We need an oil mist collector for small machine shops. Their lathes and mills fill the room with coolant haze, and the owners want it sucked off the machine, the oil drained out and clean air blown back into the shop. It works upright, close to the machine, hung from four 3/8 in rods (each pair 330 mm apart front to back) or screwed to a stand. Keep it within 1,400 mm high, 700 wide and 600 deep with everything that sticks out, and under 85 kg dry. We'll sell about 300 a year. It's a middle-priced product: cost matters, but it has to last in an oily shop.

The machine's 10 in hose comes up from below and fits a 251 mm spigot. Chips and spray come up with the mist. I want at least 1,500 m³/h with clean filters, and at least 90% of one-micron drops caught. The oil leaves through a 1 in NPT connection, and it must drain while the fan is running, because these machines run all day. Power is 230 V three-phase from a 20 A NEMA L15-20R socket. Our service people stock NEMA 56C face motors of 1.1 kW and 3,450 rpm, so use one of those. Noise has to stay below 85 dBA at the operator.

One person must be able to change the filters from the front without tools. Soaked filters are heavy, so nothing they lift may be over 25 kg. The operator should see from outside when the filters are due. And nobody gets a finger to the fan, even with the filters out: take a 12 mm finger as the test.

# The design

## What the air, the oil and the hands ask for

I size for 1,700 m³/h (0.47 m³/s) to leave margin over 1,500. The loads are:

- **Suction.** I estimate 850 Pa at working flow and 1,350 Pa at shut-off. For the cabinet I take 1,800 Pa, which presses the door on with 1,800 × 0.44 × 0.58 = 459 N.
- **Hanging.** 75 kg dry, plus oil and hose, is taken as 1,000 N, or 500 N a side.
- **Hands.** I allow a 200 N tug at the shut door.

The strength of panels, hangers and latches under these loads is still to be worked out.

## Which way the air goes

Air enters at the bottom, rises through a washable prefilter and the fine filters, and reaches the fan last.

| Choice | Taken | Rejected, and why |
|---|---|---|
| Fan | after the filters | before them: the wheel runs in oil, and every leak blows mist outward |
| Fine filter | three wedges, about 0.77 m² of filter face | one flat panel: even at the full 700 × 600 mm it has 0.42 m², and nearly twice the air speed |
| Filter clamp | cams worked from the front | hand knobs at the corners: the rear ones lie some 400 mm deep, behind the wedges |
| Filter drain | drop tube with duckbill | open hole: dirty air rushes up it and holds the oil in |
| Inlet cone | hung from the motor's bridge | fixed to the deck: the wheel floats on rubber, the cone does not, and they can rub |

The wedge area is 6 faces × 336 × 381 mm between frame lips and trough, so air passes at 0.47 / 0.77 = 0.61 m/s. Each wedge tapers 4 degrees a side, which makes the gaps between wedges widest at the bottom, where air enters. Each face holds two 8 mm glass-fibre pads around a 2 mm barrier rated 95% at 1 µm.

## Getting oil out against the suction

The inside of a wedge is at lower pressure than the outside, so oil must be pushed out by its own height. A 50 mm trough and a 79 mm tube give a 128 mm column: 0.128 × 870 × 9.81 = 1,090 Pa. Filters are changed at 750 Pa. With an assumed 100 Pa to open the duckbill, the oil then stands about 28 mm below the trough's rim.

The tubes end behind the prefilter, over a deck with four 12 mm holes. The pan below slopes 2 degrees to the drain. The inlet collar stands at least 34 mm above the pan floor as a dam. Oil from the door runs into a gutter under the sill.

## Changing soaked filters alone

The three wedges hang in one plate, so two clamps, one a side, seal or free them all. Their sponge gaskets are squeezed from 12 to 7.5 mm, which needs about 730 N. With 190 N of wet filters, each side carries (730 + 190) / 2 = 460 N.

Each lever turns two cams under a rail and lifts it 12 mm. The cams pass 4 degrees over centre and the lever's hook meets the deck, so the gaskets' push holds it shut. Opened, the pack sinks and the gaskets clear the deck by 7.5 mm. An open lever stands in the door latch's way, so the door cannot be latched on loose filters.

The pack slides out 270 mm to two stops, with skids under the tracks' lips to limit tipping. The middles of its hand holds are then 52 mm ahead of the cabinet. It is lifted 4 mm over the stops and drawn out.

The door hangs on two pins and lifts off, so it needs no swing room. Two bought lift-and-turn latches squeeze its 9 mm seal by 3 mm.

## A wheel that floats but does not rub

The wheel is 280 mm across, with ten flat, backward-inclined blades. At 3,450 rpm its tip runs at π × 0.28 × 57.5 = 51 m/s.

Motor, bridge, wheel and cone are one unit of about 17 kg on four 50 N/mm rubber mounts. It bounces at √(200,000 / 17) / 2π = 17 Hz, well under the running 57.5 Hz. The cone's 168 mm neck stands in a 173 mm eye, leaving 2.5 mm all round, set with a gauge on the bench. A sponge ring seals the cone to the fan deck.

Bars with 8 mm slots guard the wheel from below, and a grille with 8 mm slots covers the top.

## Making 300 a year

At this volume laser cutting and bending beat press tools. Large panels are welded, then powder coated.

| Pieces | Material | Process and what it asks |
|---|---|---|
| Shells, fronts, pan, prefilter deck, cap, door | galvanised DX51D, 1.2 mm | laser, bend, weld; inside radius one thickness |
| Sealing and fan decks, ribs, ledges, tracks, keepers | DX51D, 2 mm | the same |
| Bridge, hangers, clamp ears | DX51D, 3 mm | laser; bridge and hangers bent, ears welded in; motor bore masked from paint |
| Outlet grille | S355, 2 mm | turret punch; like slots, webs at least 4 mm |
| Filter frames, ribs, mesh | DX51D, 0.6 and 1.2 mm | laser or punch, bend, spot weld, rivet |
| Filter plate, rails, stops, pawls | S235 | laser, bend where needed, zinc plate |
| Clamp cams | S235 | saw, mill the ends round, drill, zinc plate |
| Clamp levers | S355 rod, 10 mm | bend at twice the diameter, drill, zinc plate |
| Cone, wheel shroud | aluminium 5052-H32 | spin, trim, drill; generous radii |
| Wheel disc, blades | 5052-H32 | laser, TIG weld, balance after welding |
| Hub; cone posts | 11SMnPb30 | turn and broach; saw, drill and tap |
| Gaskets, lining | nitrile sponge; acoustic foam | die cut from stock thicknesses |

The cabinet's sides are two shells, each with half the back. A one-piece U with 457 mm legs, turned in again at the door, would foul a press brake's ram on the last bends.

Motor, starter, gauge, latches, seals, prefilter, media, drain tubes, mounts, cord and fasteners are bought.

## Order of assembly

1. Weld ribs and clamp ears to the sealing deck, tracks to the ears, guides to the prefilter deck, and ledges and keepers to the shells.
2. Join shells, decks, fronts and cap in a fixture; weld, leak-test and coat.
3. Fit mounts, gauge, starter and lining.
4. Build and wire the blower on the bench, gauge the cone's gap, and lower it through the 424 × 398 mm top window. Lead its cable into the starter and fit the grille.
5. Fit clamps, filters, prefilter and door.
6. Test earth, insulation, rotation, current and vibration.

## Check against the brief

| Target | Verdict |
|---|---|
| 1,400 × 700 × 600 mm | met without the drain trap: 1,248 × 602 × 510; 543 deep with door handles raised |
| Under 85 kg dry | met: 75 kg |
| 1,500 m³/h | to be tested; estimate 1,700 |
| 90% at 1 µm | to be tested; media rated 95% |
| Drains while running | to be tested; column worked above, air rising through the four deck holes not yet |
| 251 mm spigot, 1 in NPT, 56C motor | sizes met: 251 mm collar, 1 NPT coupling, though some oil still misses it (see below); motor open: the body may be 240 mm long at most, so ask for the stocked one's length |
| Rods 330 mm apart, or a stand | sizes met: 11 mm rod holes, 7 mm screw holes round the foot; hanger strength open |
| 230 V, 20 A socket | met: L15-20P plug, 4.6 A |
| Below 85 dBA | to be tested; estimate 75, with lining and rubber mounts |
| Filter change alone, from the front, no tools | met: all by hand; each lever needs 460 × 12 / 190 = 29 N before friction |
| Lift under 25 kg | to be weighed wet; estimate 19 kg |
| Filter state visible | met: 0 to 5 in water gauge on the side; due at 3 in (750 Pa) |
| 12 mm finger | met: 8 mm slots above and below |
| Lasts in an oily shop | to be tested; steel coated or plated, nitrile seals |
| Middle price | not costed; parts and labour to be priced before release |

These weak spots stay open:

- Some prefilter drip falls back down the open inlet, so the hose must fall steadily to the machine. That oil misses the NPT drain: the collar needs a hood, not in the model yet, or the buyer must agree.
- The installer's drain trap must hold 211 mm of liquid against 1,800 Pa. It isn't modelled and may take the height past 1,400 mm; ask the buyer if it counts.
- Filters left in use beyond about 1,090 − 100 = 990 Pa back oil up over the trough's rim, and the fan can reach 1,350 Pa. The dial must get a change mark at 750 Pa.
- The prefilter must come out before the wedges, because the drain tubes hang behind it.
- With no hose fitted, the motor is estimated to reach its full 1.1 kW. If it draws over 4.6 A, the wheel must shrink.
- Taking the blower out needs about 400 mm of free height above the cabinet.
- The lift-off door has no earth bond; two earthed decks part it from the wiring inside, but not from the mains cord. Add a bond, or show that none is needed.

design.py (build123d, millimetres) builds the pieces and their assembly, and ends with product, the parts list, where each made piece names the folder of its shop programs. Its other words: bodies: what moves as one, the first standing still; joins: how the copies of a body hold; joints: a tree, each at 0 in the pose drawn; after: joints that move first; holds_by: the pair that keeps a setting, or hand, or load; stops: copies that meet at the end of a range; followers: pushed along until they touch; cables: drawn only; order: each copy with the way it comes from, and how far; show: about six seconds of the product at work; comes_out: pulls right out; along: threaded on before the wire is fixed; yearly: how many are made in a year; spec: the ratings, loads, sizes and flows of such a product; turn: leaves its place by turning; harnesses: wires and cables with their ends, holds and runs, cut to length. Part 1 of 2:

FILE: design.py
from math import asin, atan2, cos, degrees, hypot, radians, sin, tan

from build123d import *


# Places are those of the upright unit: x across (+ is the far side), y toward the door, z up.
THIN, T, T2, T3, T4 = 0.6, 1.2, 2, 3, 4  # sheet; every bend has an inside radius of one thickness
NEAR, FAR = SIDES = (-1, 1)

# Cabinet
HEIGHT, WIDTH, DEPTH = 1194, 483, 457
IN_W, IN_D, SHELL_H = WIDTH - 2 * T, DEPTH - 2 * T, HEIGHT - 2 * T
OPENING_W, SILL_Z, LINTEL_Z = 432, 160, 718
SEAM_Z, SEAM_LIP = 820, 15
STAND_HOLE, STAND_Z, STAND_INSETS = 7, 11, (38, 114)
CAP_SKIRT = 22
CAP_PLAY = 0.5
HANGER_L, HANGER_Z, HANGER_FOOT, HANGER_LEG, HANGER_CORNER = 406, 1144, 42, 38, 12
HANGER_BOLTS, HANGER_RODS, HANGER_HOLE = 381, 330, 11
DOUBLER, WELD_NUT_HOLE = 70, 12.5  # behind each hanger bolt
CAP_WINDOW = (424, 398)  # passes motor, wheel and cone
GRILLE, GRILLE_SLOT, GRILLE_PITCH, GRILLE_COUNT = (470, 444), (44, 8), (50, 12), (8, 32)
GRILLE_SCREWS = [(i * 225, j * 212) for i in (-1, 0, 1) for j in (-1, 0, 1) if i or j]
CLINCH_HOLE, M5_HOLE, LOCK_WASHER_T, CORNER = 6.4, 6.5, 0.6, 6

# Door
DOOR_H, DOOR_W, DOOR_Z, DOOR_PROUD, DOOR_SKIRT = 590, 450, 441, 23, 16
STRIP_W, STRIP_LAP = 24, 6
DRIP_Z, DRIP_L, DRIP_FOOT, DRIP_LEG, DRIP_ANGLE, DRIP_CORNER = 189, 436, 16, 36, 60, 20
PIN_Z, PIN_PITCH, PIN_D, PIN_L, PIN_HOLE = 749, 324, 6, 25, 10
TRIM_W, TRIM_H, TRIM_TOP, BULB_W, BULB_H = 6, 13, 4, 9, 9
LATCH_X, LATCH_BODY, LATCH_SEAT, BARREL_D, BARREL_FLATS = 194, 22, 10, 16, 14
PIVOT_Z, PIVOT_D, HANDLE_W, LATCH_DRAW = 22, 4, 19, 4
SPINDLE_D, SPINDLE_L, SPINDLE_FLATS, PAWL_REACH, PAWL_W, PAWL_T, TIP_T = 8, 38, 6.5, 36, 20, 4, 2
KEEPER_L, KEEPER_LEG = 220, 24

PAN_Z, PAN_SLOPE, DECK_RIM = 30, 2, 20
COLLAR_D, COLLAR_L, COLLAR_DAM = 251, 115, 40  # takes 10 in hose
DRAIN_AT, DRAIN_D, DRAIN_L, NPT_1 = (-180, -190), 44, 30, 33.4
PREFILTER, PREFILTER_Y, PREFILTER_Z, PREFILTER_RIM = (419, 394, 48), 19, 162, 18  # nominal 17 x 16 x 2 in panel
GUTTER_W, GUTTER_L, BACK_STOP, DECK_DRAIN, DECK_DRAIN_Y = 19, 420, (40, 12), 12, -208
GUIDE_H, GUIDE_L, GUIDE_LIP = 51, 430, 18

# Wedge filters
SEAL_DECK_Z, FILTER_PITCH = 716, 130
WEDGE_H, WEDGE_W, WEDGE_D, TAPER, WEDGE_LIP = 450, 114, 380, 4, 22
MOUTH_W, MOUTH_TAB, MOUTH_LIP, MOUTH_FRAME = 76, 60, 324, (126, 410)
GASKET, GASKET_WINDOW, GASKET_T, GASKET_SET = (108, 408, 16), (84, 384, 4), 12, 7.5  # sizes and corner radius
MEDIA, PAD_T, BARRIER_T = (WEDGE_D - 2 * THIN, WEDGE_H + 3), 8, 2
PACK_T = 2 * THIN + 2 * PAD_T + BARRIER_T
MESH, DIAMOND, DIAMOND_PITCH, DIAMOND_COUNT = (375, 449), (40, 23), (44, 26), (8, 16)
RIB_SPAN, RIB_LIP, RIB_PITCH = (25, 415), 8, 2 * DIAMOND_PITCH[0]
TROUGH_H, VALVE_D, VALVE_L, VALVE_Y, BILL_L = 50, 8, 79, -180, 12
RIVET_HOLE, RIVETS = 3.1, [(-20, -12), (20, -12), (0, 11 - WEDGE_H)]
PLATE_W, PLATE_D, PLATE_RIM, RUNNER_H, RUNNER_NOSE = 420, 436, 30, 54, (30, 15)
HAND_HOLD, HAND_HOLD_AT = (120, 25), (20, 28.5)  # ahead of the plate's middle, under its top
FILTER_Y, FILTER_Z = (PLATE_D - IN_D) / 2, SEAL_DECK_Z - GASKET_SET - T  # the plate stops on the back

# Filter clamps and guides
CAM_R, CAM_W, THROW, OVER_CENTRE, CAM_PIN, CAM_PIN_L = 8, 12, 12, 4, 3, 14
ROD_D, ROD_X, ROD_L, ROD_TAIL, ROD_BEND, LEVER_L, LEVER_RISE = 10, 210, 436, 5, 20, 190, 16
CLAMP_L, CLAMP_PLAY, EAR_RIM = 410, 1, 9
RAIL_H, RAIL_W, RAIL_X, RAIL_TAB, RAIL_SLOT = 32, 32, 228, 26, 2.6
RAIL_L = CLAMP_L - 2 * T3 - 2 * CLAMP_PLAY
CAM_Y = (RAIL_L - CAM_W) / 2
TRACK_X, TRACK_Z, TRACK_H = PLATE_W / 2 + 2 + T2, FILTER_Z + 2 + T2, 36  # outer faces, 2 clear of the plate
TRACK_LIP, TRACK_LIP_L, FLARE_L, FLARE = 18, 350, 15, 30
STOP, PULL_OUT = (20, 16), 270
SKID, SKID_RAMP, SKID_AT = (30, 7.5), (10, 6), (200, -195)
LEAN = radians(LEVER_RISE)  # of the shut lever, above level
LIFT = THROW * cos(radians(OVER_CENTRE))
RAIL_Z = FILTER_Z - RUNNER_H
ROD_Z = RAIL_Z - T2 - CAM_R - LIFT
HOOK_L = (SEAL_DECK_Z - ROD_Z - (LEVER_L + ROD_D / 2) * sin(LEAN)) / cos(LEAN)  # shut, the lever's hook is on the deck
HEEL, HEEL_ROOM = (ROD_BEND, LEVER_L - ROD_BEND), IN_W / 2 - T2 - ROD_X - ROD_BEND - ROD_D / 2
LEVER_SWING = LEVER_RISE + 90 + degrees(atan2(*HEEL) + asin(HEEL_ROOM / hypot(*HEEL)))  # open, its heel is on the keeper
PIN_TURN = OVER_CENTRE - LEVER_RISE

# Blower
FAN_DECK_Z, THROAT_D, CONE_D, CONE_H, CONE_R = 785, 164, 340, 32, 22
CONE_GASKET, CONE_GAP, POSTS, POST_FLATS, POST_THREAD, M6_HOLE = (266, 246), 8, (280, 152), 10, 13, 6.6
GUARD_D, GUARD_SLOT, GUARD_PITCH, GUARD_COUNT = 240, (37, 8), (40, 11), (6, 21)
WHEEL_D, EYE_D, SHROUD_H, SHROUD_R, EYE_LAP = 280, 173, 20, 12, 5
BLADES, BLADE_H, BLADE_L, BLADE_AT, BLADE_TAB, BLADE_PEG, PEG_HOLE = 10, 70, 60, (92, 73), 24, 4.4, 5
SET_SCREWS = (0, 3 * 360 / BLADES)  # each faces a gap between two blades
HUB_D, HUB_L, HUB_FLANGE_D, HUB_FLANGE_T, HUB_SCREWS, HUB_CHAMFER, SET_SCREW_Z = 36, 34, 70, 8, 54, 0.5, 10
SHAFT_D, SHAFT_L, KEY, PILOT_D, MOTOR_BOLTS, UNC_38 = 15.875, 52, 4.76, 114.3, 149.2, 9.525  # NEMA 56C
KEYWAY_TOP = 10.1
MOTOR_D, MOTOR_L, MOTOR_BOLT_L = 165, 238, 16
BRIDGE_L, BRIDGE_W, BRIDGE_RIM, BRIDGE_BOLTS, LEDGE_W = 414, 200, 30, (388, 140), 64
MOUNT_D, MOUNT_H, MOUNT_STUD, MOUNT_HOLE, WASHER_T = 25, 25, 18, 10, 1.6
CONE_Z = FAN_DECK_Z + T2 + CONE_GAP
BLADE_Z = CONE_Z + CONE_H - EYE_LAP + SHROUD_H
DISC_Z = BLADE_Z + BLADE_H
HUB_Z = DISC_Z + T3 + HUB_FLANGE_T - HUB_L
MOTOR_Z = HUB_Z + SHAFT_L
POST_L, LEDGE_Z = MOTOR_Z - T3 - CONE_Z - T2, MOTOR_Z - T3 - MOUNT_H

# On the far side, as (z, y); the taps in the decks as (x, y)
STARTER, STARTER_AT = (115, 70, 65), (905, 135)
STARTER_SCREWS, CABLES_AT, EARTH_AT = [(858, 135), (952, 135)], [(946, 117), (946, 153)], (985, 190)
GAUGE_AT, GAUGE_HOLE, GAUGE_L, GAUGE_PORTS = (852, 20), 67, 30, 30
LOW_TAP, HIGH_TAP = (190, -30), (222, -70)  # in the decks, as (x, y)
LINING, LINING_Z = (200, 300, 12), 1075

# Wiring and gauge tubes
AMPS, CORD_L, CORD_D, MOTOR_CABLE_D, EARTH_WIRE_D, TUBE_D, GROMMET_D = 4.6, 3000, 11.8, 9, 4, 6, 16
CORD_GLAND_D, GLAND_D, EARTH_GLAND_D, BOX_THREAD = 20, 16, 12, 8
SEAL_AT, JACKET_IN = 18, 9  # from a gland's seat: out to its seal, and in to the end of the cable's jacket
BOX_WALL, LID_T, LID_INSET, LID_PLAY, LID_THREAD, M4_HOLE = 3, 2, 6, 0.3, 10, 4.5
SWITCH_BLOCK, SWITCH_X, POLE_PITCH, CLAMP_MOUTH, CLAMP_DEPTH, CLAMP_WELL = (40, 45, 60), 3, 11, 5, 8, 26
EARTH_BLOCK, EARTH_BLOCK_AT, EARTH_STEP = (24, 10, 42), (8, 27), 10
TERMINAL_BOX, TERMINAL_BOX_AT, ENTRY_DEPTH = (80, 80, 55), (125, 90), 17.5
BOARD, BOARD_X, STUD_PITCH, STUD_L, LUG_T, MOTOR_EARTH_AT = (32, 44, 15), -15, 15, 8, 1, (-15, 30)
BARB_D, BARB_L, BARB_HEX, ELBOW_D, PORT_DEPTH = 5, 10, 3, 9, 7
EDGE_GUARD_L, EDGE_GUARD_H, EDGE_GUARD_WALL, EDGE_GUARD_GRIP = 100, 12, 2, 0.4

ON = (Align.CENTER, Align.CENTER, Align.MIN)
UNDER = (Align.CENTER, Align.CENTER, Align.MAX)
FROM_X = (Align.MIN, Align.CENTER)
CUT = Mode.SUBTRACT
FLIP = Rot(X=180)
STARTER_FACE = Pos(-Vector(STARTER_AT))
CORD_ENTRY = Pos(-STARTER[0] / 2, 0, -STARTER[2] / 2) * Rot(Y=-90)
WALL_ENTRIES = list(zip(CABLES_AT, (GLAND_D, EARTH_GLAND_D)))
POLES = [*[(SWITCH_X, i * POLE_PITCH, SWITCH_BLOCK[0]) for i in (-1, 0, 1)], (*EARTH_BLOCK_AT, EARTH_BLOCK[0])]
LINE_CLAMPS, LOAD_CLAMPS = ([Pos(x + s * length / 2, y, -STARTER[2] / 2) * Rot(Y=90 * s) for x, y, length in POLES] for s in SIDES)
BOND_CLAMP = Pos(0, 0, EARTH_STEP) * LOAD_CLAMPS[-1]  # the earth block has a clamp for each of its three wires
STARTER_LID = Pos(0, 0, -STARTER[2]) * FLIP
MOTOR_LID = Pos(0, *TERMINAL_BOX_AT) * Rot(X=-90)
MOTOR_ENTRY = MOTOR_LID * Pos(TERMINAL_BOX[0] / 2, 0, -ENTRY_DEPTH) * Rot(Y=90)
MOTOR_ROOM = TERMINAL_BOX_AT[0] - MOTOR_D / 2 - BOX_WALL
BOARD_TOP = MOTOR_LID * Pos(BOARD_X, 0, BOARD[2] - MOTOR_ROOM)
BOARD_STUDS = [BOARD_TOP * p * Pos(0, 0, LUG_T) for p in GridLocations(STUD_PITCH, STUD_PITCH, 2, 3)]  # W2 U2 V2, U1 V1 W1
MOTOR_EARTH = MOTOR_LID * Pos(*MOTOR_EARTH_AT, BOARD[2] - MOTOR_ROOM)
PORTS = [Pos(s * GAUGE_PORTS / 2, 0, -GAUGE_L) * FLIP for s in SIDES]  # low and high pressure
ELBOW_BARB = Pos(0, -ELBOW_D / 2, ELBOW_D / 2) * Rot(X=90)
PIN_SEAT = Pos(0, CAM_PIN_L / 2) * Rot(X=90)  # a cam's pin, across its flats
BLADE_SEATS = [p * Pos(*BLADE_AT) for p in PolarLocations(0, BLADES, 180 / BLADES)]


def flange(edge, toward, length, height, t, angle=90, leg=None):
    """A flange that starts at the middle of a sheet's edge; a negative angle folds it down."""
    axis = Axis((0, 0, 2 * t), (0, -1, 0)) if angle > 0 else Axis((0, 0, -t), (0, 1, 0))
    with BuildPart() as p:
        with BuildSketch(Plane.YZ):
            Rectangle(length, t, align=(Align.CENTER, Align.MIN))
        revolve(axis=axis, revolution_arc=abs(angle))
        add(Box(height - 2 * t, leg or length, t, align=(*FROM_X, Align.MIN), mode=Mode.PRIVATE).rotate(axis, abs(angle)))
    return Pos(*edge) * Rot(Z=toward) * p.part


def tray(a, b, height, t, slope=0):
    """A pan of outside sizes a x b."""
    # welds shut the corners of pan, decks, cap and door; their beads are left off
    x, y = a - 4 * t, (b - 4 * t) / cos(radians(slope))
    with BuildPart() as p:
        Box(x, y, t, align=ON)
        for s in SIDES:
            add(flange((s * x / 2, 0), 90 - 90 * s, y, height, t, leg=y if slope else y + 2 * t - 0.4))
            add(flange((0, s * y / 2), 90 * s, x, height, t, 90 - s * slope, leg=x + 2 * t - 0.4))
    return p.part


def stand_holes(span):
    return [s * (span / 2 - inset) for s in SIDES for inset in STAND_INSETS]


def wedge_half(drop):
    return WEDGE_W / 2 - drop * tan(radians(TAPER))


# ---- Cabinet

def shell(side):
    """One side with half of the back and the door's seat."""
    edge, back = DEPTH / 2 - 2 * T, HEIGHT - CAP_SKIRT
    with BuildPart() as p:
        with BuildSketch():
            Rectangle(SHELL_H, 2 * edge, align=FROM_X)
            with Locations([(STAND_Z, y) for y in stand_holes(DEPTH)]):
                Circle(STAND_HOLE / 2, mode=CUT)
            with Locations((HANGER_Z, 0)), GridLocations(0, HANGER_BOLTS, 1, 2):
                Circle(HANGER_HOLE / 2, mode=CUT)
        extrude(amount=T)
        add(flange((SHELL_H / 2, side * edge), 90 * side, SHELL_H, (WIDTH - OPENING_W) / 2, T))
        add(flange((back / 2, -side * edge), -90 * side, back, WIDTH / 2, T))
        with BuildSketch(Plane.XZ), Locations([(STAND_Z, inset) for inset in STAND_INSETS]):
            Circle(STAND_HOLE / 2)
        extrude(amount=side * DEPTH, mode=CUT)
    return p.part


def make_near_shell():
    return shell(NEAR)


def make_far_shell():
    with BuildPart() as p:
        add(shell(FAR))
        with Locations(STARTER_SCREWS):
            Hole(M5_HOLE / 2)
        for place, d in WALL_ENTRIES:
            with Locations(place):
                Hole(d / 2 + 0.25)
        with Locations(GAUGE_AT):
            Hole(GAUGE_HOLE / 2)
    return p.part


def make_lower_front():
    with BuildPart() as p:
        with BuildSketch():
            Rectangle(SILL_Z, OPENING_W, align=FROM_X)
            with Locations([(STAND_Z, y) for y in stand_holes(WIDTH)]):
                Circle(STAND_HOLE / 2, mode=CUT)
        extrude(amount=T)
    return p.part


def make_upper_front():
    """Welded flush as far as the fan deck; above it, folded lips leave two seams."""
    edge = OPENING_W / 2 - 2 * T
    with BuildPart() as p:
        with BuildSketch():
            with Locations((LINTEL_Z, 0)):
                Rectangle(SEAM_Z - LINTEL_Z, OPENING_W, align=FROM_X)
                Rectangle(SHELL_H - LINTEL_Z, 2 * edge, align=FROM_X)
            with Locations((SEAM_Z - T / 2, 0)), GridLocations(0, OPENING_W, 1, 2):
                SlotOverall(7 * T, T, rotation=90, mode=CUT)  # bend reliefs
            with Locations((PIN_Z, 0)), GridLocations(0, PIN_PITCH, 1, 2):
                Circle(PIN_D / 2 + 0.1, mode=CUT)  # M6 weld bolts
        extrude(amount=T)
        for s in SIDES:
            add(flange(((SEAM_Z + SHELL_H) / 2, s * edge), 90 * s, SHELL_H - SEAM_Z, SEAM_LIP, T))
    return p.part


def make_drain_pan():
    """It lies inside the cabinet, above the stand holes, and slopes to the back."""
    with BuildPart() as p:
        add(tray(IN_W, IN_D, DECK_RIM, T, PAN_SLOPE))
        Hole(COLLAR_D / 2 + 0.25)
        with Locations(DRAIN_AT):
            Hole(NPT_1 / 2)
    return p.part


def make_inlet_collar():
    with BuildPart() as p:
        Cylinder(COLLAR_D / 2, COLLAR_L, align=ON)
        Hole(COLLAR_D / 2 - T)
    return p.part


def make_prefilter_deck():
    """Its front falls into a gutter under the sill, which is open to the sump at both ends; two tabs stop the prefilter."""
    x, back, front = IN_W / 2 - 2 * T, 2 * T - IN_D / 2, IN_D / 2 - GUTTER_W
    tabs = [(s * FILTER_PITCH / 2, PREFILTER_Y - PREFILTER[1] / 2 - 2 * T) for s in SIDES]
    with BuildPart() as p:
        with BuildSketch():
            with Locations((0, (front + back) / 2)):
                Rectangle(2 * x, front - back)
            with Locations((0, PREFILTER_Y)):
                RectangleRounded(PREFILTER[0] - 2 * PREFILTER_RIM, PREFILTER[1] - 2 * PREFILTER_RIM, CORNER, mode=CUT)
            with Locations(tabs):
                Rectangle(BACK_STOP[0] + 4 * T, 2 * PREFILTER_RIM, align=(Align.CENTER, Align.MIN), mode=CUT)
                with GridLocations(BACK_STOP[0] + 2 * T, 0, 2, 1):
                    Rectangle(2 * T, 2 * T, mode=CUT)  # bend reliefs
            with Locations((0, DECK_DRAIN_Y)), GridLocations(FILTER_PITCH, 0, 4, 1):
                Circle(DECK_DRAIN / 2, mode=CUT)
        extrude(amount=T)
        for s, tab in zip(SIDES, tabs):
            add(flange((s * x, (front + back) / 2), 90 - 90 * s, front - back, DECK_RIM, T, -90))
            add(flange(tab, 90, *BACK_STOP, T))
        add(flange((0, back), -90, 2 * x, DECK_RIM, T, -90))
        add(flange((0, front), 90, GUTTER_L, GUTTER_W / cos(radians(45)), T, -45))
    return p.part


def make_prefilter_guide():
    with BuildPart() as p:
        Box(GUIDE_H - 4 * T, GUIDE_L, T, align=ON)
        for s in SIDES:
            add(flange((s * (GUIDE_H / 2 - 2 * T), 0), 90 - 90 * s, GUIDE_L, GUIDE_LIP, T, 90 * s))
    return p.part


def make_sealing_deck():
    with BuildPart() as p:
        add(tray(IN_W, IN_D, DECK_RIM, T2))
        with BuildSketch():
            with Locations((0, FILTER_Y)), GridLocations(FILTER_PITCH, 0, 3, 1):
                RectangleRounded(MOUTH_W, WEDGE_D - 4, CORNER)
            with Locations(HIGH_TAP):
                Circle(CLINCH_HOLE / 2)
        extrude(amount=T2, mode=CUT)
    return p.part


def make_deck_rib():
    with BuildPart() as p:
        Box(DECK_RIM, GUIDE_L, T2, align=ON)
        add(flange((DECK_RIM / 2, 0), 0, GUIDE_L, DECK_RIM, T2))
    return p.part


def make_fan_deck():
    """Bars across its opening keep fingers from the wheel when the filters are out."""
    with BuildPart() as p:
        add(tray(IN_W, IN_D, DECK_RIM, T2))
        with BuildSketch():
            with GridLocations(*GUARD_PITCH, *GUARD_COUNT):
                Rectangle(*GUARD_SLOT)
            Circle(GUARD_D / 2, mode=Mode.INTERSECT)
        extrude(amount=T2, mode=CUT)
        with Locations(LOW_TAP):
            Hole(CLINCH_HOLE / 2)
        with Locations(HIGH_TAP):
            Hole(GROMMET_D / 2)
    return p.part


def make_top_cap():
    """It laps over front and sides, and is flush with the back."""
    with BuildPart() as p:
        add(Pos(0, -T / 2) * tray(WIDTH + 2 * T + CAP_PLAY, DEPTH + T, CAP_SKIRT, T))
        with BuildSketch():
            RectangleRounded(*CAP_WINDOW, CORNER)
            with Locations(GRILLE_SCREWS):
                Circle(CLINCH_HOLE / 2)
        extrude(amount=T, mode=CUT)
    return p.part


def make_outlet_grille():
    with BuildPart() as p:
        with BuildSketch():
            Rectangle(*GRILLE)
            with GridLocations(*GRILLE_PITCH, *GRILLE_COUNT):
                Rectangle(*GRILLE_SLOT, mode=CUT)
            with Locations(GRILLE_SCREWS):
                Circle(M5_HOLE / 2, mode=CUT)
        extrude(amount=T2)
    return p.part


def make_sound_lining():
    return slab(*LINING)


def make_hanger():
    with BuildPart() as p:
        with BuildSketch():
            with Locations((-T3, 0)):
                Rectangle(HANGER_FOOT - 2 * T3, HANGER_L)
            with GridLocations(0, HANGER_BOLTS, 1, 2):
                Circle(HANGER_HOLE / 2 + 0.5, mode=CUT)
        extrude(amount=T3)
        add(flange((HANGER_FOOT / 2 - 2 * T3, 0), 0, HANGER_L, HANGER_LEG, T3))
        chamfer(p.edges().filter_by(Axis.X).group_by(Axis.Z)[-1], HANGER_CORNER)
        with BuildSketch(Plane.YZ), Locations((0, HANGER_LEG / 2 + T3)), GridLocations(HANGER_RODS, 0, 2, 1):
            Circle(HANGER_HOLE / 2)  # for 3/8 in hanging rods
        extrude(amount=HANGER_FOOT, mode=CUT)
    return p.part


def make_hanger_doubler():
    with BuildPart() as p:
        with BuildSketch():
            RectangleRounded(DOUBLER, DOUBLER, CORNER)
            Circle(WELD_NUT_HOLE / 2, mode=CUT)
        extrude(amount=T3)
    return p.part


# ---- Door

def double_d(d, flats):
    with BuildSketch() as s:
        Circle(d / 2)
        Rectangle(flats, d, mode=Mode.INTERSECT)
    return s.sketch


def make_door():
    with BuildPart() as p:
        add(tray(DOOR_H, DOOR_W, DOOR_SKIRT, T))
        hole = double_d(BARREL_D + 0.3, BARREL_FLATS + 0.3)
        with BuildSketch(), GridLocations(0, 2 * LATCH_X, 1, 2):
            add(hole)
        extrude(amount=T, mode=CUT)
    return p.part


def make_door_strip():
    """It lies on the edge of the top skirt, hangs the door and carries the top seal."""
    with BuildPart() as p:
        with BuildSketch():
            with Locations((-STRIP_LAP, 0)):
                Rectangle(STRIP_LAP + STRIP_W, DOOR_W, align=FROM_X)
            with Locations((PIN_Z - DOOR_Z - DOOR_H / 2, 0)), GridLocations(0, PIN_PITCH, 1, 2):
                Circle(PIN_HOLE / 2, mode=CUT)
        extrude(amount=T)
    return p.part


def make_drip_lip():
    """It leads the oil on the door over the sill into the gutter, and keeps the prefilter home."""
    with BuildPart() as p:
        Box(DRIP_FOOT, DRIP_L, T, align=(*FROM_X, Align.MIN))
        add(flange((0, 0), 180, DRIP_L, DRIP_LEG, T, DRIP_ANGLE))
        chamfer(p.faces().sort_by(Axis.Z)[-1].edges().group_by(SortBy.LENGTH)[0], DRIP_CORNER)
    return p.part


def make_top_seal():
    """A hollow D of sponge at its free height, glued to the ends of the trim's bulb."""
    with BuildPart() as p:
        Box(BULB_W, DOOR_W - T + BULB_W, BULB_H, align=(*FROM_X, Align.MAX))
        fillet(p.edges().filter_by(Axis.Y).group_by(Axis.Z)[0], 2.5)
    return p.part


def make_door_seal():
    """The sponge bulb of the edge trim, at its free height; the pawls' nuts are set to squeeze it by a third."""
    with BuildPart() as p:
        with BuildSketch(Plane.XY.offset(TRIM_TOP + TRIM_H)):
            RectangleRounded(DOOR_H - T + BULB_W, DOOR_W - T + BULB_W, BULB_W)
            RectangleRounded(DOOR_H - T - BULB_W, DOOR_W - T - BULB_W, 1, mode=CUT)
        extrude(amount=BULB_H)
        fillet(p.edges().filter_by(Plane.XY), 2.5)
        split(bisect_by=Plane.YZ.offset(DOOR_H / 2 - STRIP_LAP), keep=Keep.BOTTOM)
    return p.part


def make_door_trim():
    """It grips the skirt on three sides and ends at the strip."""
    with BuildPart() as p:
        with BuildSketch(Plane.XY.offset(TRIM_TOP)):
            RectangleRounded(DOOR_H - T + TRIM_W, DOOR_W - T + TRIM_W, TRIM_W)
            Rectangle(DOOR_H - T - TRIM_W, DOOR_W - T - TRIM_W, mode=CUT)
        extrude(amount=TRIM_H)
        with BuildSketch():
            Rectangle(DOOR_H, DOOR_W)
            Rectangle(DOOR_H - 2 * T, DOOR_W - 2 * T, mode=CUT)
        extrude(amount=DOOR_SKIRT, mode=CUT)
        split(bisect_by=Plane.YZ.offset(DOOR_H / 2 - STRIP_LAP), keep=Keep.BOTTOM)
    return p.part


def make_latch_body():
    with BuildPart() as p:
        Box(LATCH_BODY, LATCH_BODY, LATCH_SEAT, align=ON)
        fillet(p.edges().filter_by(Axis.Z), 2)
        extrude(double_d(BARREL_D, BARREL_FLATS), -14)
        Hole(SPINDLE_D / 2 + 0.1)
    return p.part


def make_latch_spindle():
    with BuildPart() as p:
        with Locations((0, 0, PIVOT_Z + PIVOT_D)):
            Cylinder(SPINDLE_D / 2, PIVOT_Z + PIVOT_D + SPINDLE_L, align=UNDER)
        with Locations((0, 0, -15)), GridLocations(SPINDLE_FLATS + 2, 0, 2, 1):
            Box(2, SPINDLE_D, SPINDLE_L, align=UNDER, mode=CUT)
        with Locations((0, 0, PIVOT_Z)):
            Cylinder(PIVOT_D / 2, HANDLE_W, rotation=(90, 0, 0))
    return p.part


def make_latch_handle():
    """Its heel is a cam: raised, it stands on the nose, which is nearer to the pivot."""
    nose = PIVOT_Z - LATCH_SEAT - LATCH_DRAW
    with BuildPart() as p:
        with BuildSketch(Plane.XZ) as s:
            Polygon((nose, LATCH_SEAT), (nose, 30), (-45, 20), (-45, 3), (-42, 3), (-42, 17), (-16, 20), (-11, LATCH_SEAT), align=None)
            for corner, radius in (((nose, LATCH_SEAT), 6), ((nose, 30), 1.5), ((-45, 20), 7), ((-42, 17), 4), ((-16, 20), 3)):
                fillet(s.vertices().sort_by_distance((*corner, 0))[0], radius)
            with Locations((0, PIVOT_Z)):
                Circle(PIVOT_D / 2 + 0.05, mode=CUT)
        extrude(amount=HANDLE_W / 2, both=True)
        with Locations((2, 0, PIVOT_Z + 5.8)):
            Box(16, SPINDLE_D + 0.4, PIVOT_Z, align=UNDER, mode=CUT)
    return p.part


def make_latch_pawl():
    with BuildPart() as p:
        with BuildSketch():
            with Locations((0, (PAWL_REACH - PAWL_W / 2) / 2)):
                RectangleRounded(PAWL_W, PAWL_REACH + PAWL_W / 2, CORNER)
            add(double_d(SPINDLE_D + 0.3, SPINDLE_FLATS + 0.3), mode=CUT)
        extrude(amount=PAWL_T)
    return p.part


def make_pawl_tip():
    with BuildPart() as p:
        with Locations((0, PAWL_REACH + TIP_T - 9, PAWL_T / 2)):
            Box(PAWL_W + 2 * TIP_T, 18, PAWL_T + 2 * TIP_T)
        fillet(p.edges().filter_by(Axis.Z).group_by(Axis.Y)[-1], CORNER + TIP_T)
        add(make_latch_pawl(), mode=CUT)
    return p.part


def make_latch_keeper():
    """An angle behind the door's seat: it bears the pawl and stops the open clamp lever."""
    with BuildPart() as p:
        Box(KEEPER_LEG - 2 * T2, KEEPER_L, T2, align=(Align.MAX, Align.CENTER, Align.MIN))
        add(flange((0, 0), 0, KEEPER_L, KEEPER_LEG, T2))
    return p.part


# ---- Filters

def tapered_channel(inset, span, lip):
    """Its lips lie so far inside the wedge's two faces."""
    (a, b), (top, foot) = span, (wedge_half(drop) - (inset + 2 * THIN) / cos(radians(TAPER)) for drop in span)
    with BuildPart() as p:
        with BuildSketch():
            Polygon((top, -a), (-top, -a), (-foot, -b), (foot, -b), align=None)
        extrude(amount=THIN)
        for s in SIDES:
            add(flange((s * (top + foot) / 2, -(a + b) / 2), 90 - s * (90 + TAPER), b - a - 2, lip, THIN))
    return p.part


def make_filter_end():
    with BuildPart() as p:
        add(tapered_channel(0, (0, WEDGE_H), WEDGE_LIP))
        with BuildSketch():
            Rectangle(MOUTH_TAB + 2, 3 * T)  # clears the bend of the mouth's tab
            with Locations(RIVETS):
                Circle(RIVET_HOLE / 2)
        extrude(amount=THIN, mode=CUT)
    return p.part


def make_filter_rib():
    """Five of them hold the inner meshes apart against the suction; oil runs on under their feet."""
    return tapered_channel(THIN + PACK_T, RIB_SPAN, RIB_LIP)


def make_filter_trough():
    x, y = wedge_half(WEDGE_H) - T / cos(radians(TAPER)), WEDGE_D / 2 - T
    with BuildPart() as p:
        Box(2 * x, 2 * y, T, align=ON)
        with Locations((0, VALVE_Y)):
            Hole(VALVE_D / 2)
        for s in SIDES:
            add(flange((s * x, 0), 90 - 90 * s, 2 * y, TROUGH_H, T, 90 - TAPER))
            add(flange((0, s * y), 90 * s, 2 * x, TROUGH_H, T))
        with BuildSketch(Plane.XZ), Locations((0, WEDGE_H + 2 * T)), Locations(RIVETS[2]):
            Circle(RIVET_HOLE / 2)
        extrude(amount=WEDGE_D, both=True, mode=CUT)
    return p.part


def make_filter_mouth():
    """Tabs take the ends' rivets; lips stiffen the gasket's seat and back the media."""
    y = WEDGE_D / 2 - THIN + T
    with BuildPart() as p:
        with BuildSketch():
            RectangleRounded(*MOUTH_FRAME, 4)
            Rectangle(MOUTH_W, 2 * y, mode=CUT)
        extrude(amount=T)
        for s in SIDES:
            add(flange((0, s * y), -90 * s, MOUTH_TAB, WEDGE_LIP, T, -90))
            add(flange((s * MOUTH_W / 2, 0), 90 + 90 * s, MOUTH_LIP, WEDGE_LIP, T, TAPER - 90))
        with BuildSketch(Plane.XZ), Locations(RIVETS[:2]):
            Circle(RIVET_HOLE / 2)
        extrude(amount=WEDGE_D, both=True, mode=CUT)
    return p.part


def make_filter_mesh():
    columns, rows = DIAMOND_COUNT
    with BuildPart() as p:
        with BuildSketch():
            Rectangle(*MESH)
            for less in (0, 1):
                with GridLocations(*DIAMOND_PITCH, columns - less, rows - less):
                    Polygon(*diamond(), align=None, mode=CUT)
        extrude(amount=THIN)
    return p.part


def diamond():
    a, b = DIAMOND
    return [(a / 2, 0), (0, b / 2), (-a / 2, 0), (0, -b / 2)]


def slab(*size):
    with BuildPart() as p:
        Box(*size, align=ON)
    return p.part


def make_filter_pad():
    return slab(*MEDIA, PAD_T)  # loading or drainage layer


def make_filter_barrier():
    return slab(*MEDIA, BARRIER_T)


def make_filter_gasket():
    """Soft nitrile sponge, 20 kPa when squeezed by a third, at its free thickness."""
    with BuildPart() as p:
        with BuildSketch():
            RectangleRounded(*GASKET)
            RectangleRounded(*GASKET_WINDOW, mode=CUT)
        extrude(amount=GASKET_T)
    return p.part


def make_filter_plate():
    """Two runners slide on the rails, each with a ramped nose, a heel that meets the stop, and a hand hold; the end rims stay clear."""
    x, y, (nose_l, nose_h) = PLATE_W / 2 - 2 * T3, PLATE_D / 2 - 2 * T3, RUNNER_NOSE
    heel = PULL_OUT + STOP[1] - RAIL_L / 2
    with BuildPart() as p:
        with BuildSketch():
            Rectangle(2 * x, 2 * y)
            with GridLocations(FILTER_PITCH, 0, 3, 1):
                RectangleRounded(WEDGE_W + 1, WEDGE_D + 1, 1, mode=CUT)
                RectangleRounded(2 * wedge_half(WEDGE_H) + 2, WEDGE_D + 8, 1, mode=CUT)  # passes trough and rivets
        extrude(amount=T3)
        for s in SIDES:
            add(flange((s * x, 0), 90 - 90 * s, 2 * y, RUNNER_H, T3, leg=PLATE_D))
            add(flange((0, s * y), 90 * s, 2 * x, PLATE_RIM, T3))
        with BuildSketch(Plane.YZ):
            with Locations((PLATE_D / 2, RUNNER_H)):
                Polygon((0, 0), (-nose_l, 0), (0, -nose_h), align=None)
            with Locations((heel, RUNNER_H)):
                Rectangle(PLATE_D, T4, align=Align.MAX)
            with Locations((-HAND_HOLD_AT[0], HAND_HOLD_AT[1])):
                SlotOverall(*HAND_HOLD)
        extrude(amount=PLATE_W, both=True, mode=CUT)
    return p.part


def make_filter_skid():
    """On a rear corner of the plate, it runs under the track's lip and keeps the drawn pack from tipping."""
    (length, height), (run, rise) = SKID, SKID_RAMP
    with BuildPart() as p:
        with BuildSketch():
            Polygon((0, 0), (length / 2, 0), (length / 2, height - rise), (length / 2 - run, height), (0, height), align=None)
            mirror(about=Plane.YZ)
        extrude(amount=T3)
    return p.part


def make_prefilter_frame():
    a, b, h = PREFILTER
    with BuildPart() as p:
        Box(a, b, h)
        Box(a - 2, b - 2, h - 2, mode=CUT)
        Box(a - 2 * PREFILTER_RIM, b - 2 * PREFILTER_RIM, h, mode=CUT)
    return p.part


def make_prefilter_mesh():
    a, b, h = PREFILTER
    with BuildPart() as p:
        Box(a - 2, b - 2, h - 2)
        with GridLocations(10, 0, 38, 1):  # crimped layers of screen
            Box(8, b - 2 * PREFILTER_RIM, h, mode=CUT)
    return p.part


# ---- Filter clamps

def make_clamp_ear():
    """It hangs from the sealing deck, bears the lever, guides the rail in a slot and carries the track."""
    wall, track, top, foot = IN_W / 2 - ROD_X, TRACK_X - ROD_X, SEAL_DECK_Z - ROD_Z, CAM_R + T2 - RAIL_H
    with BuildPart() as p:
        with BuildSketch() as s:
            Polygon((-THROW, foot), (wall, foot), (wall, top), (track, top), (track, EAR_RIM), (-THROW, EAR_RIM), align=None)
            fillet(s.vertices().group_by(Axis.X)[0], CORNER)
            Circle(ROD_D / 2 + 0.2, mode=CUT)
            with Locations((RAIL_X - T2 / 2 - ROD_X, foot)):
                Rectangle(RAIL_SLOT, RAIL_TAB + THROW + 1, align=(Align.CENTER, Align.MIN), mode=CUT)
        extrude(amount=T3)
    return p.part


def make_filter_track():
    """It guides a runner all the way in; its flared end is wider than the door's opening."""
    height = TRACK_H - 2 * T2
    with BuildPart() as p:
        Box(height, CLAMP_L, T2, align=(*FROM_X, Align.MIN))
        add(flange((height, 0), 0, TRACK_LIP_L, TRACK_LIP, T2))
        for s in SIDES:
            add(flange((height / 2, s * CLAMP_L / 2), 90 * s, height, FLARE_L, T2, -FLARE))
    return p.part


def make_clamp_rail():
    """An angle that lies on the cams; in the upright unit the filters' weight lowers it."""
    with BuildPart() as p:
        with BuildSketch():
            Rectangle(RAIL_H - 2 * T2, RAIL_L, align=FROM_X)
            Rectangle(RAIL_TAB, CLAMP_L + 2 * ROD_TAIL, align=FROM_X)
        extrude(amount=T2)
        add(flange((RAIL_H - 2 * T2, 0), 0, RAIL_L, RAIL_W, T2))
    return p.part


def make_filter_stop():
    """On the rail's front end; the runner's heel is lifted over it."""
    return slab(*STOP, T4)


def lever(side):
    """Its hook leaves room for fingers at both stops; left open, it stands in the pawl's way, and the door will not latch."""
    with BuildPart() as p:
        with BuildLine():
            FilletPolyline((0, 0, 0), (0, 0, ROD_L), (LEVER_L, 0, ROD_L), (LEVER_L, side * HOOK_L, ROD_L), radius=ROD_BEND)
        with BuildSketch():
            Circle(ROD_D / 2)
        sweep()
        with BuildSketch(Plane.YZ.rotated((0, 0, side * PIN_TURN))), Locations((0, ROD_TAIL + CLAMP_L / 2)), GridLocations(0, 2 * CAM_Y, 1, 2):
            Circle(CAM_PIN / 2)
        extrude(amount=ROD_D, both=True, mode=CUT)
    return p.part


def make_near_clamp_lever():
    return lever(NEAR)


def make_far_clamp_lever():
    return lever(FAR)


def make_clamp_cam():
    """Shut, its nose stands past centre; open, the rail lies on its hub, under the runner. The pin's hole goes through."""
    with BuildPart() as p:
        with BuildSketch(), Locations((THROW / 2, 0)):
            SlotCenterToCenter(THROW, 2 * CAM_R)
        extrude(amount=CAM_W / 2, both=True)
        Hole(ROD_D / 2 + 0.05)
        with Locations(PIN_SEAT):
            Hole(CAM_PIN / 2)
    return p.part


# ---- Blower

def bell(bore, outside, height, radius):
    """A spun ring: a neck from z = 0 that flares into a flat rim."""
    with BuildPart() as p:
        with BuildSketch(Plane.XZ) as s:
            r = bore / 2
            Polygon((r, 0), (r + T2, 0), (r + T2, height - T2), (outside / 2, height - T2), (outside / 2, height), (r, height), align=None)
            fillet(s.vertices().sort_by_distance((r + T2, height - T2, 0))[0], radius)
            fillet(s.vertices().sort_by_distance((r, height, 0))[0], radius + T2)
        revolve()
    return p.part


def make_inlet_cone():
    """It hangs from the motor bridge, so that its gap in the wheel's eye is gauged on the bench."""
    with BuildPart() as p:
        add(bell(THROAT_D, CONE_D, CONE_H, CONE_R))
        with GridLocations(*POSTS, 2, 2):
            Hole(M6_HOLE / 2)
    return p.part


def make_cone_post():
    with BuildPart() as p:
        with BuildSketch():
            RegularPolygon(POST_FLATS / 2, 6, major_radius=False)
        extrude(amount=POST_L)
        with Locations(FLIP, Pos(0, 0, POST_L)):
            Hole(6 / 2, POST_THREAD)  # M6
            Hole(5 / 2, POST_THREAD + 2)
    return p.part


def make_cone_gasket():
    """Soft nitrile sponge between cone and fan deck, at its free thickness."""
    return ring(*CONE_GASKET, GASKET_T)


def make_wheel_shroud():
    with BuildPart() as p:
        add(bell(EYE_D, WHEEL_D, SHROUD_H, SHROUD_R))
        with Locations(BLADE_SEATS):
            Hole(PEG_HOLE / 2)
    return p.part


def make_wheel_blade():
    """Flat and backward inclined; its tab stands in the disc, and its peg centres the shroud."""
    with BuildPart() as p:
        with BuildSketch():
            Rectangle(BLADE_H, BLADE_L, align=FROM_X)
            Rectangle(BLADE_H + T3, BLADE_TAB, align=FROM_X)
            Rectangle(2 * T2, BLADE_PEG)
        extrude(amount=T2)
    return p.part


def make_wheel_disc():
    with BuildPart() as p:
        with BuildSketch():
            Circle(WHEEL_D / 2)
            Circle(HUB_D / 2 + 0.05, mode=CUT)
            with PolarLocations(HUB_SCREWS / 2, 4, 45):
                Circle(M6_HOLE / 2, mode=CUT)
            with Locations(BLADE_SEATS):
                Rectangle(T2 + 0.2, BLADE_TAB + 0.2, mode=CUT)
        extrude(amount=T3)
    return p.part


def make_wheel_hub():
    with BuildPart() as p:
        Cylinder(HUB_D / 2, HUB_L, align=ON)
        with Locations((0, 0, HUB_L)):
            Cylinder(HUB_FLANGE_D / 2, HUB_FLANGE_T, align=UNDER)
        Hole(SHAFT_D / 2)  # H7 for the NEMA 56C shaft
        rims = p.edges().filter_by(GeomType.CIRCLE).group_by(Axis.Z)
        chamfer(rims[0] + rims[-1], HUB_CHAMFER)
        Box(KEYWAY_TOP, KEY, HUB_L, align=(*FROM_X, Align.MIN), mode=CUT)
        with PolarLocations(HUB_SCREWS / 2, 4, 45):
            Hole(6 / 2)  # M6
        with Locations([Pos(0, 0, SET_SCREW_Z) * Rot(Z=a) for a in SET_SCREWS]):
            Cylinder(6 / 2, HUB_D, rotation=(0, 90, 0), align=ON, mode=CUT)  # M6, on the key and on the shaft
    return p.part


def make_motor_bridge():
    with BuildPart() as p:
        with BuildSketch():
            Rectangle(BRIDGE_L, BRIDGE_W - 4 * T3)
            Circle(PILOT_D / 2 + 0.15, mode=CUT)  # NEMA 56C face: the pilot passes through, and the wheel's hub takes the shaft
            with PolarLocations(MOTOR_BOLTS / 2, 4, 45):
                Circle(10.5 / 2, mode=CUT)
            with GridLocations(*BRIDGE_BOLTS, 2, 2):
                Circle(MOUNT_HOLE / 2, mode=CUT)
            with GridLocations(*POSTS, 2, 2):
                Circle(M6_HOLE / 2, mode=CUT)
        extrude(amount=T3)
        for s in SIDES:
            add(flange((0, s * (BRIDGE_W / 2 - 2 * T3)), 90 * s, BRIDGE_L, BRIDGE_RIM, T3))
    return p.part


def make_bridge_ledge():
    """A channel along the whole side, welded to it and to front and back."""
    with BuildPart() as p:
        with BuildSketch():
            with Locations((2 * T2, 0)):
                Rectangle(LEDGE_W - 4 * T2, IN_D, align=FROM_X)
            with Locations(((IN_W - BRIDGE_BOLTS[0]) / 2, 0)), GridLocations(0, BRIDGE_BOLTS[1], 1, 2):
                Circle(MOUNT_HOLE / 2, mode=CUT)
            with Locations(((IN_W - OPENING_W) / 2 + T, 0)), GridLocations(0, IN_D, 1, 2):
                Rectangle(5 * T, 2 * SEAM_LIP, mode=CUT)  # clears the front's lip
        extrude(amount=T2)
        add(flange((2 * T2, 0), 180, IN_D - 4 * T, DECK_RIM, T2))
        add(flange((LEDGE_W - 2 * T2, 0), 0, IN_D, BRIDGE_RIM, T2))
    return p.part


# ---- Bought units and standard parts

def lid_screws(size):
    return GridLocations(size[0] - 2 * LID_INSET, size[1] - 2 * LID_INSET, 2, 2)


def box_opening(size, play=0):
    """The inside of a cast box, with a post for a lid screw in each corner."""
    a, b, _ = size
    with BuildSketch() as s:
        Rectangle(a - 2 * (BOX_WALL + play), b - 2 * (BOX_WALL + play))
        with lid_screws(size):
            RectangleRounded(2 * (LID_INSET + play), 2 * (LID_INSET + play), 3, mode=CUT)
    return s.sketch


def cast_box(size, room):
    """It lies under its lid, whose outer face is z = 0."""
    opening = box_opening(size)
    with BuildPart() as p:
        with BuildSketch(Plane.XY.offset(-LID_T)):
            RectangleRounded(*size[:2], 4)
        extrude(amount=LID_T - size[2])
        extrude(opening, -room, mode=CUT)
        with lid_screws(size):
            Hole(4 / 2, LID_T + LID_THREAD)  # M4
    return p.part


def box_lid(size):
    """A lip centres it in its box."""
    # its formed-in-place gasket is left off
    lip = box_opening(size, LID_PLAY)
    with BuildPart() as p:
        with BuildSketch():
            RectangleRounded(*size[:2], 4)
            with lid_screws(size):
                Circle(M4_HOLE / 2, mode=CUT)
        extrude(amount=-LID_T)
        extrude(lip, -2 * LID_T)
    return p.part


def make_motor():
    box, stud_nut = cast_box(TERMINAL_BOX, MOTOR_ROOM), Pos(0, 0, LUG_T) * nut(4, 7, 3.2)
    with BuildPart() as p:
        Cylinder(MOTOR_D / 2, MOTOR_L, align=ON)
        with Locations((0, 0, MOTOR_L)):
            Cylinder(MOTOR_D / 2 + 8, 65, align=UNDER)  # fan cowl
        fillet(p.edges().sort_by(Axis.Z)[-1], 15)
        Cylinder(PILOT_D / 2, 3.2, align=UNDER)
        add(MOTOR_LID * box)
        with Locations(MOTOR_ENTRY):
            Cylinder(GLAND_D / 2 + BOX_WALL, BOX_THREAD, align=UNDER)
            Hole(GLAND_D / 2, BOX_THREAD)
        with Locations(BOARD_TOP):
            Box(*BOARD, align=UNDER)  # terminal board with six M4 studs
            with GridLocations(0, STUD_PITCH, 1, 3):
                Box(STUD_PITCH + 8, 8, LUG_T, align=ON)  # links, set in delta for 230 V
        with Locations(MOTOR_EARTH):
            Cylinder(5, BOARD[2], align=UNDER)
        with Locations(*BOARD_STUDS, MOTOR_EARTH):
            Cylinder(4 / 2, STUD_L, align=ON)
            add(stud_nut)
        with PolarLocations(MOTOR_BOLTS / 2, 4, 45):
            Cylinder(UNC_38 / 2, 20, align=ON, mode=CUT)
        Cylinder(SHAFT_D / 2 + 0.05, 2 * 160, mode=CUT)
    return p.part

def make_terminal_box_lid():
    return box_lid(TERMINAL_BOX)


def make_motor_shaft():
    with BuildPart() as p:
        Cylinder(SHAFT_D / 2 - 0.005, SHAFT_L + 160, align=ON)
        with Locations((KEYWAY_TOP - 0.1 - KEY, 0)):
            Box(KEY, KEY, HUB_L, align=(*FROM_X, Align.MIN), mode=CUT)
    return p.part


def make_rubber_mount():
    """On four of them the blower bounces and rocks at well under its running speed."""
    with BuildPart() as p:
        Cylinder(MOUNT_D / 2, MOUNT_H, align=ON)
        add([place * stud(8, MOUNT_STUD) for place in (FLIP, Pos(0, 0, MOUNT_H))])
    return p.part


def make_starter():
    """The supply comes from below and the motor's cable leaves above; with the lid off, a driver reaches every clamp."""
    box = cast_box(STARTER, STARTER[2] - BOX_THREAD)
    with BuildPart() as p:
        add(STARTER_LID * box)
        with Locations(STARTER_FACE):
            with Locations(STARTER_SCREWS):
                Hole(5 / 2, BOX_THREAD)
            for place, d in WALL_ENTRIES:
                with Locations(place):
                    Hole(d / 2, BOX_THREAD)
        with Locations(CORD_ENTRY):
            Cylinder(CORD_GLAND_D / 2 + BOX_WALL, BOX_THREAD, align=UNDER)
            Hole(CORD_GLAND_D / 2, BOX_THREAD)
        with Locations((SWITCH_X, 0)):
            Box(*SWITCH_BLOCK, align=UNDER)
        with Locations(EARTH_BLOCK_AT):
            Box(*EARTH_BLOCK, align=UNDER)
        with Locations(*LINE_CLAMPS, *LOAD_CLAMPS, BOND_CLAMP):
            Hole(CLAMP_MOUTH / 2, CLAMP_DEPTH)
        with Locations((0, 0, -STARTER[2])):
            Hole(8.1 / 2, 10)
            with Locations((SWITCH_X, 0)), GridLocations(SWITCH_BLOCK[0] - CLAMP_DEPTH, POLE_PITCH, 2, 3):
                Hole(CLAMP_MOUTH / 2, CLAMP_WELL)  # wells of the clamps' screws
            with Locations(EARTH_BLOCK_AT), GridLocations(CLAMP_DEPTH, 0, 3, 1):
                Hole(CLAMP_MOUTH / 2, CLAMP_WELL)
    return p.part


def make_starter_lid():
    with BuildPart() as p:
        add(box_lid(STARTER))
        Hole(8.1 / 2)
    return p.part


def make_starter_knob():
    with BuildPart() as p:
        Cylinder(18, 4, align=UNDER)
        Box(36, 9, 16, align=UNDER)
        Cylinder(8 / 2, 10, align=ON)
    return p.part


def make_plug():
    with BuildPart() as p:
        Cylinder(24, 75, align=ON)
        chamfer(p.edges().sort_by(Axis.Z)[0], 8)
        with Locations((0, 0, 75)), PolarLocations(12, 4):
            Box(1.6, 8, 18, align=ON)
    return p.part


def make_gauge():
    with BuildPart() as p:
        Cylinder(73 / 2, 14, align=ON)
        fillet(p.edges().sort_by(Axis.Z)[-1], 3)
        Cylinder(84 / 2, 3, align=ON)
        Cylinder((GAUGE_HOLE - 1) / 2, GAUGE_L, align=UNDER)
        with Locations((0, 0, 14)):
            Hole(54 / 2, 5)
        with Locations(PORTS):
            Hole(5 / 2, PORT_DEPTH)  # M5
    return p.part


def make_gauge_dial():
    with BuildPart() as p:
        Cylinder(54 / 2, 1, align=ON)
        with Locations((-22, 0, 1)):
            with PolarLocations(36, 6, -28, 56, endpoint=True):
                Box(6, 0.6, 0.6, mode=CUT)
            with PolarLocations(37.5, 26, -28, 56, endpoint=True):
                Box(3, 0.3, 0.6, mode=CUT)
            with PolarLocations(19, 1, 28):
                Box(38, 0.8, 1, align=ON)  # pointer
        with Locations((-5, 0, 1)), GridLocations(0, 36, 1, 2):
            Cylinder(2, 1, align=ON)  # the dial's screws
    return p.part


def ring(outside, bore, height):
    with BuildPart() as p:
        Cylinder(outside / 2, height, align=ON)
        Hole(bore / 2)
    return p.part


def nut(d, flats, height):
    with BuildPart() as p:
        with BuildSketch():
            RegularPolygon(flats / 2, 6, major_radius=False)
            Circle(d / 2, mode=CUT)
        extrude(amount=height)
    return p.part


def bolt(d, length, flats, head):
    with BuildPart() as p:
        with BuildSketch():
            RegularPolygon(flats / 2, 6, major_radius=False)
        extrude(amount=head)
        Cone(flats / 2 + head, flats / 2, head, align=ON, mode=Mode.INTERSECT)
        Cylinder(d / 2, length, align=UNDER)
    return p.part


def stud(d, length, align=ON):
    with BuildPart() as p:
        Cylinder(d / 2, length, align=align)
        chamfer(p.edges().filter_by(GeomType.CIRCLE).sort_by_distance((0, 0, 0))[-1], d / 10)
    return p.part


def pan_screw(d, head_d, head):
    with BuildPart() as p:
        Cylinder(head_d / 2, head, align=ON)
        fillet(p.edges().sort_by(Axis.Z)[-1], head - 1.5)
        Cylinder(d / 2, 8, align=UNDER)
        with Locations((0, 0, head)), PolarLocations(0, 2, 0, 180):
            Box(d - 0.5, 1, 4, mode=CUT)
    return p.part


def make_clinch_nut():
    with BuildPart() as p:
        Cylinder(8.7 / 2, 2, align=ON)
        Cylinder(CLINCH_HOLE / 2, 0.9, align=UNDER)
        Hole(5 / 2)
    return p.part


def make_weld_nut():
    with BuildPart() as p:
        add(nut(10, 17, 8))
        add(FLIP * ring(WELD_NUT_HOLE - 0.1, 10, 1.1))  # pilot
    return p.part


def make_door_pin():
    with BuildPart() as p:
        add(stud(PIN_D, PIN_L))
        Cylinder(14 / 2, 2.5, align=UNDER)
    return p.part


def make_weld_stud():
    with BuildPart() as p:
        add(stud(8, 16))
        Cylinder(9 / 2, 0.8, align=ON)
    return p.part


def make_lock_nut():
    with BuildPart() as p:
        add(nut(8, 13, 6.8))
        add(ring(12, 8, 9.2))
    return p.part


def make_rivet():
    grip = T + THIN
    with BuildPart() as p:
        with BuildSketch(Plane.XZ):
            with BuildLine():
                RadiusArc((0, 1.8), (2.6, 0), 2.8)
                Polyline((2.6, 0), (1.5, 0), (1.5, -grip), (2.6, -grip))
                RadiusArc((2.6, -grip), (0, -grip - 1.8), 2.8)
                Line((0, -grip - 1.8), (0, 1.8))
            make_face()
        revolve()
    return p.part


def gland(d, flats, height, bore):
    """Its cap is screwed tight, so that the seal grips a cable of this bore."""
    with BuildPart() as p:
        with Locations((0, 0, 5.5)):
            Cylinder(0.56 * flats, height - 5.5, align=ON)
        chamfer(p.edges().sort_by(Axis.Z)[-1], 3)
        Cylinder(0.4 * flats, 5.5, align=ON)
        add(bolt(d, BOX_THREAD, flats, 3.5))
        Hole(bore / 2)
    return p.part


def make_cable_gland():
    return gland(GLAND_D, 19, 25, MOTOR_CABLE_D)


def make_cord_gland():
    return gland(CORD_GLAND_D, 24, 28, CORD_D)


def make_earth_gland():
    return gland(EARTH_GLAND_D, 15, 22, EARTH_WIRE_D)


def make_edge_guard():
    """On the bridge's rim, where the motor's cable passes its cut edge."""
    with BuildPart() as p:
        with Locations((0, 0, EDGE_GUARD_WALL)):
            Box(EDGE_GUARD_L, T3 + 2 * EDGE_GUARD_WALL, EDGE_GUARD_H, align=UNDER)
        fillet(p.edges().filter_by(Axis.X).group_by(Axis.Z)[-1], EDGE_GUARD_WALL)
        Box(EDGE_GUARD_L, T3 - EDGE_GUARD_GRIP, EDGE_GUARD_H, align=UNDER, mode=CUT)
    return p.part


def make_hose_barb():
    with BuildPart() as p:
        add(bolt(5, 5, 8, BARB_HEX))
        Cylinder(BARB_D / 2, BARB_HEX + BARB_L, align=ON)
        Hole(BARB_D / 4)
    return p.part


def make_hose_elbow():
    """A banjo on a hollow screw: it leads its tube along the wall, out of the way of wheel and cone."""
    with BuildPart() as p:
        add(Pos(0, 0, ELBOW_D) * bolt(5, ELBOW_D + 5, 8, BARB_HEX))
        Cylinder(ELBOW_D / 2, ELBOW_D, align=ON)
        with Locations(ELBOW_BARB * Pos(0, 0, BARB_L)):
            Cylinder(BARB_D / 2, BARB_L + ELBOW_D / 2, align=UNDER)
            Hole(BARB_D / 4, BARB_L + ELBOW_D / 2)
        with Locations(FLIP):
            Hole(3 / 2, ELBOW_D - 2)
    return p.part


def make_grommet():
    with BuildPart() as p:
        Cylinder(GROMMET_D / 2 + 1.5, T2 + 3)
        Cylinder(GROMMET_D, T2, mode=CUT)
        Cylinder(GROMMET_D / 2, T2)
        Hole(TUBE_D / 2)
    return p.part


def make_drain_valve():
    """A drop leg behind the prefilter: its column of oil opens the duckbill against the filter's suction while the fan runs."""
    with BuildPart() as p:
        Cylinder(VALVE_D / 2, VALVE_L, align=UNDER)
        with BuildSketch(Plane.XZ):
            with Locations((0, -VALVE_L)):
                Polygon((0.6, 0), (VALVE_D, 0), (VALVE_D, 2 * BILL_L), align=None)
            mirror(about=Plane.YZ)
        extrude(amount=VALVE_D, both=True, mode=CUT)
        with Locations((0, 0, 0), (0, 0, -T - 1)):
            Cylinder(VALVE_D / 2 + 1, 1, align=ON)
        Hole(VALVE_D / 2 - 1, VALVE_L - BILL_L)
        Box(0.2, VALVE_D - 2, VALVE_L, align=UNDER, mode=CUT)
    return p.part


def make_earth_terminal():
    with BuildPart() as p:
        Cylinder(7.5, 0.8, align=ON)
        with Locations((0, -10)):
            Box(5, 16, 0.8, align=ON)
        with Locations((0, -15)):
            Box(5, 8, 5, align=ON)
        Hole(8.4 / 2)
    return p.part


# ---- Places

LYING = Plane((0, 0, DEPTH / 2), x_dir=(0, 1, 0), z_dir=(1, 0, 0)).location
UP, DOWN, FRONT, BACK = (1, 0, 0), (-1, 0, 0), (0, 0, 1), (0, 0, -1)


def at(x, y, z):
    return LYING * Pos(x, y, z)


def on_wall(side, z, y=0, inward=0):
    """On a side's outer face: x runs up, z into the cabinet."""
    return LYING * Plane((side * (WIDTH / 2 - inward), y, z), x_dir=(0, 0, 1), z_dir=(-side, 0, 0)).location


def on_front(z, x=0, proud=0):
    """On the front's outer face: x runs up, z out of the cabinet."""
    return LYING * Plane((x, DEPTH / 2 + proud, z), x_dir=(0, 0, 1), z_dir=(0, 1, 0)).location


def on_rod(side, y, lean):
    """On a lever's axis: x leans from upright toward the wall."""
    way = (side * sin(radians(lean)), 0, cos(radians(lean)))
    return LYING * Plane((side * ROD_X, FILTER_Y + y, ROD_Z), x_dir=way, z_dir=(0, 1, 0)).location
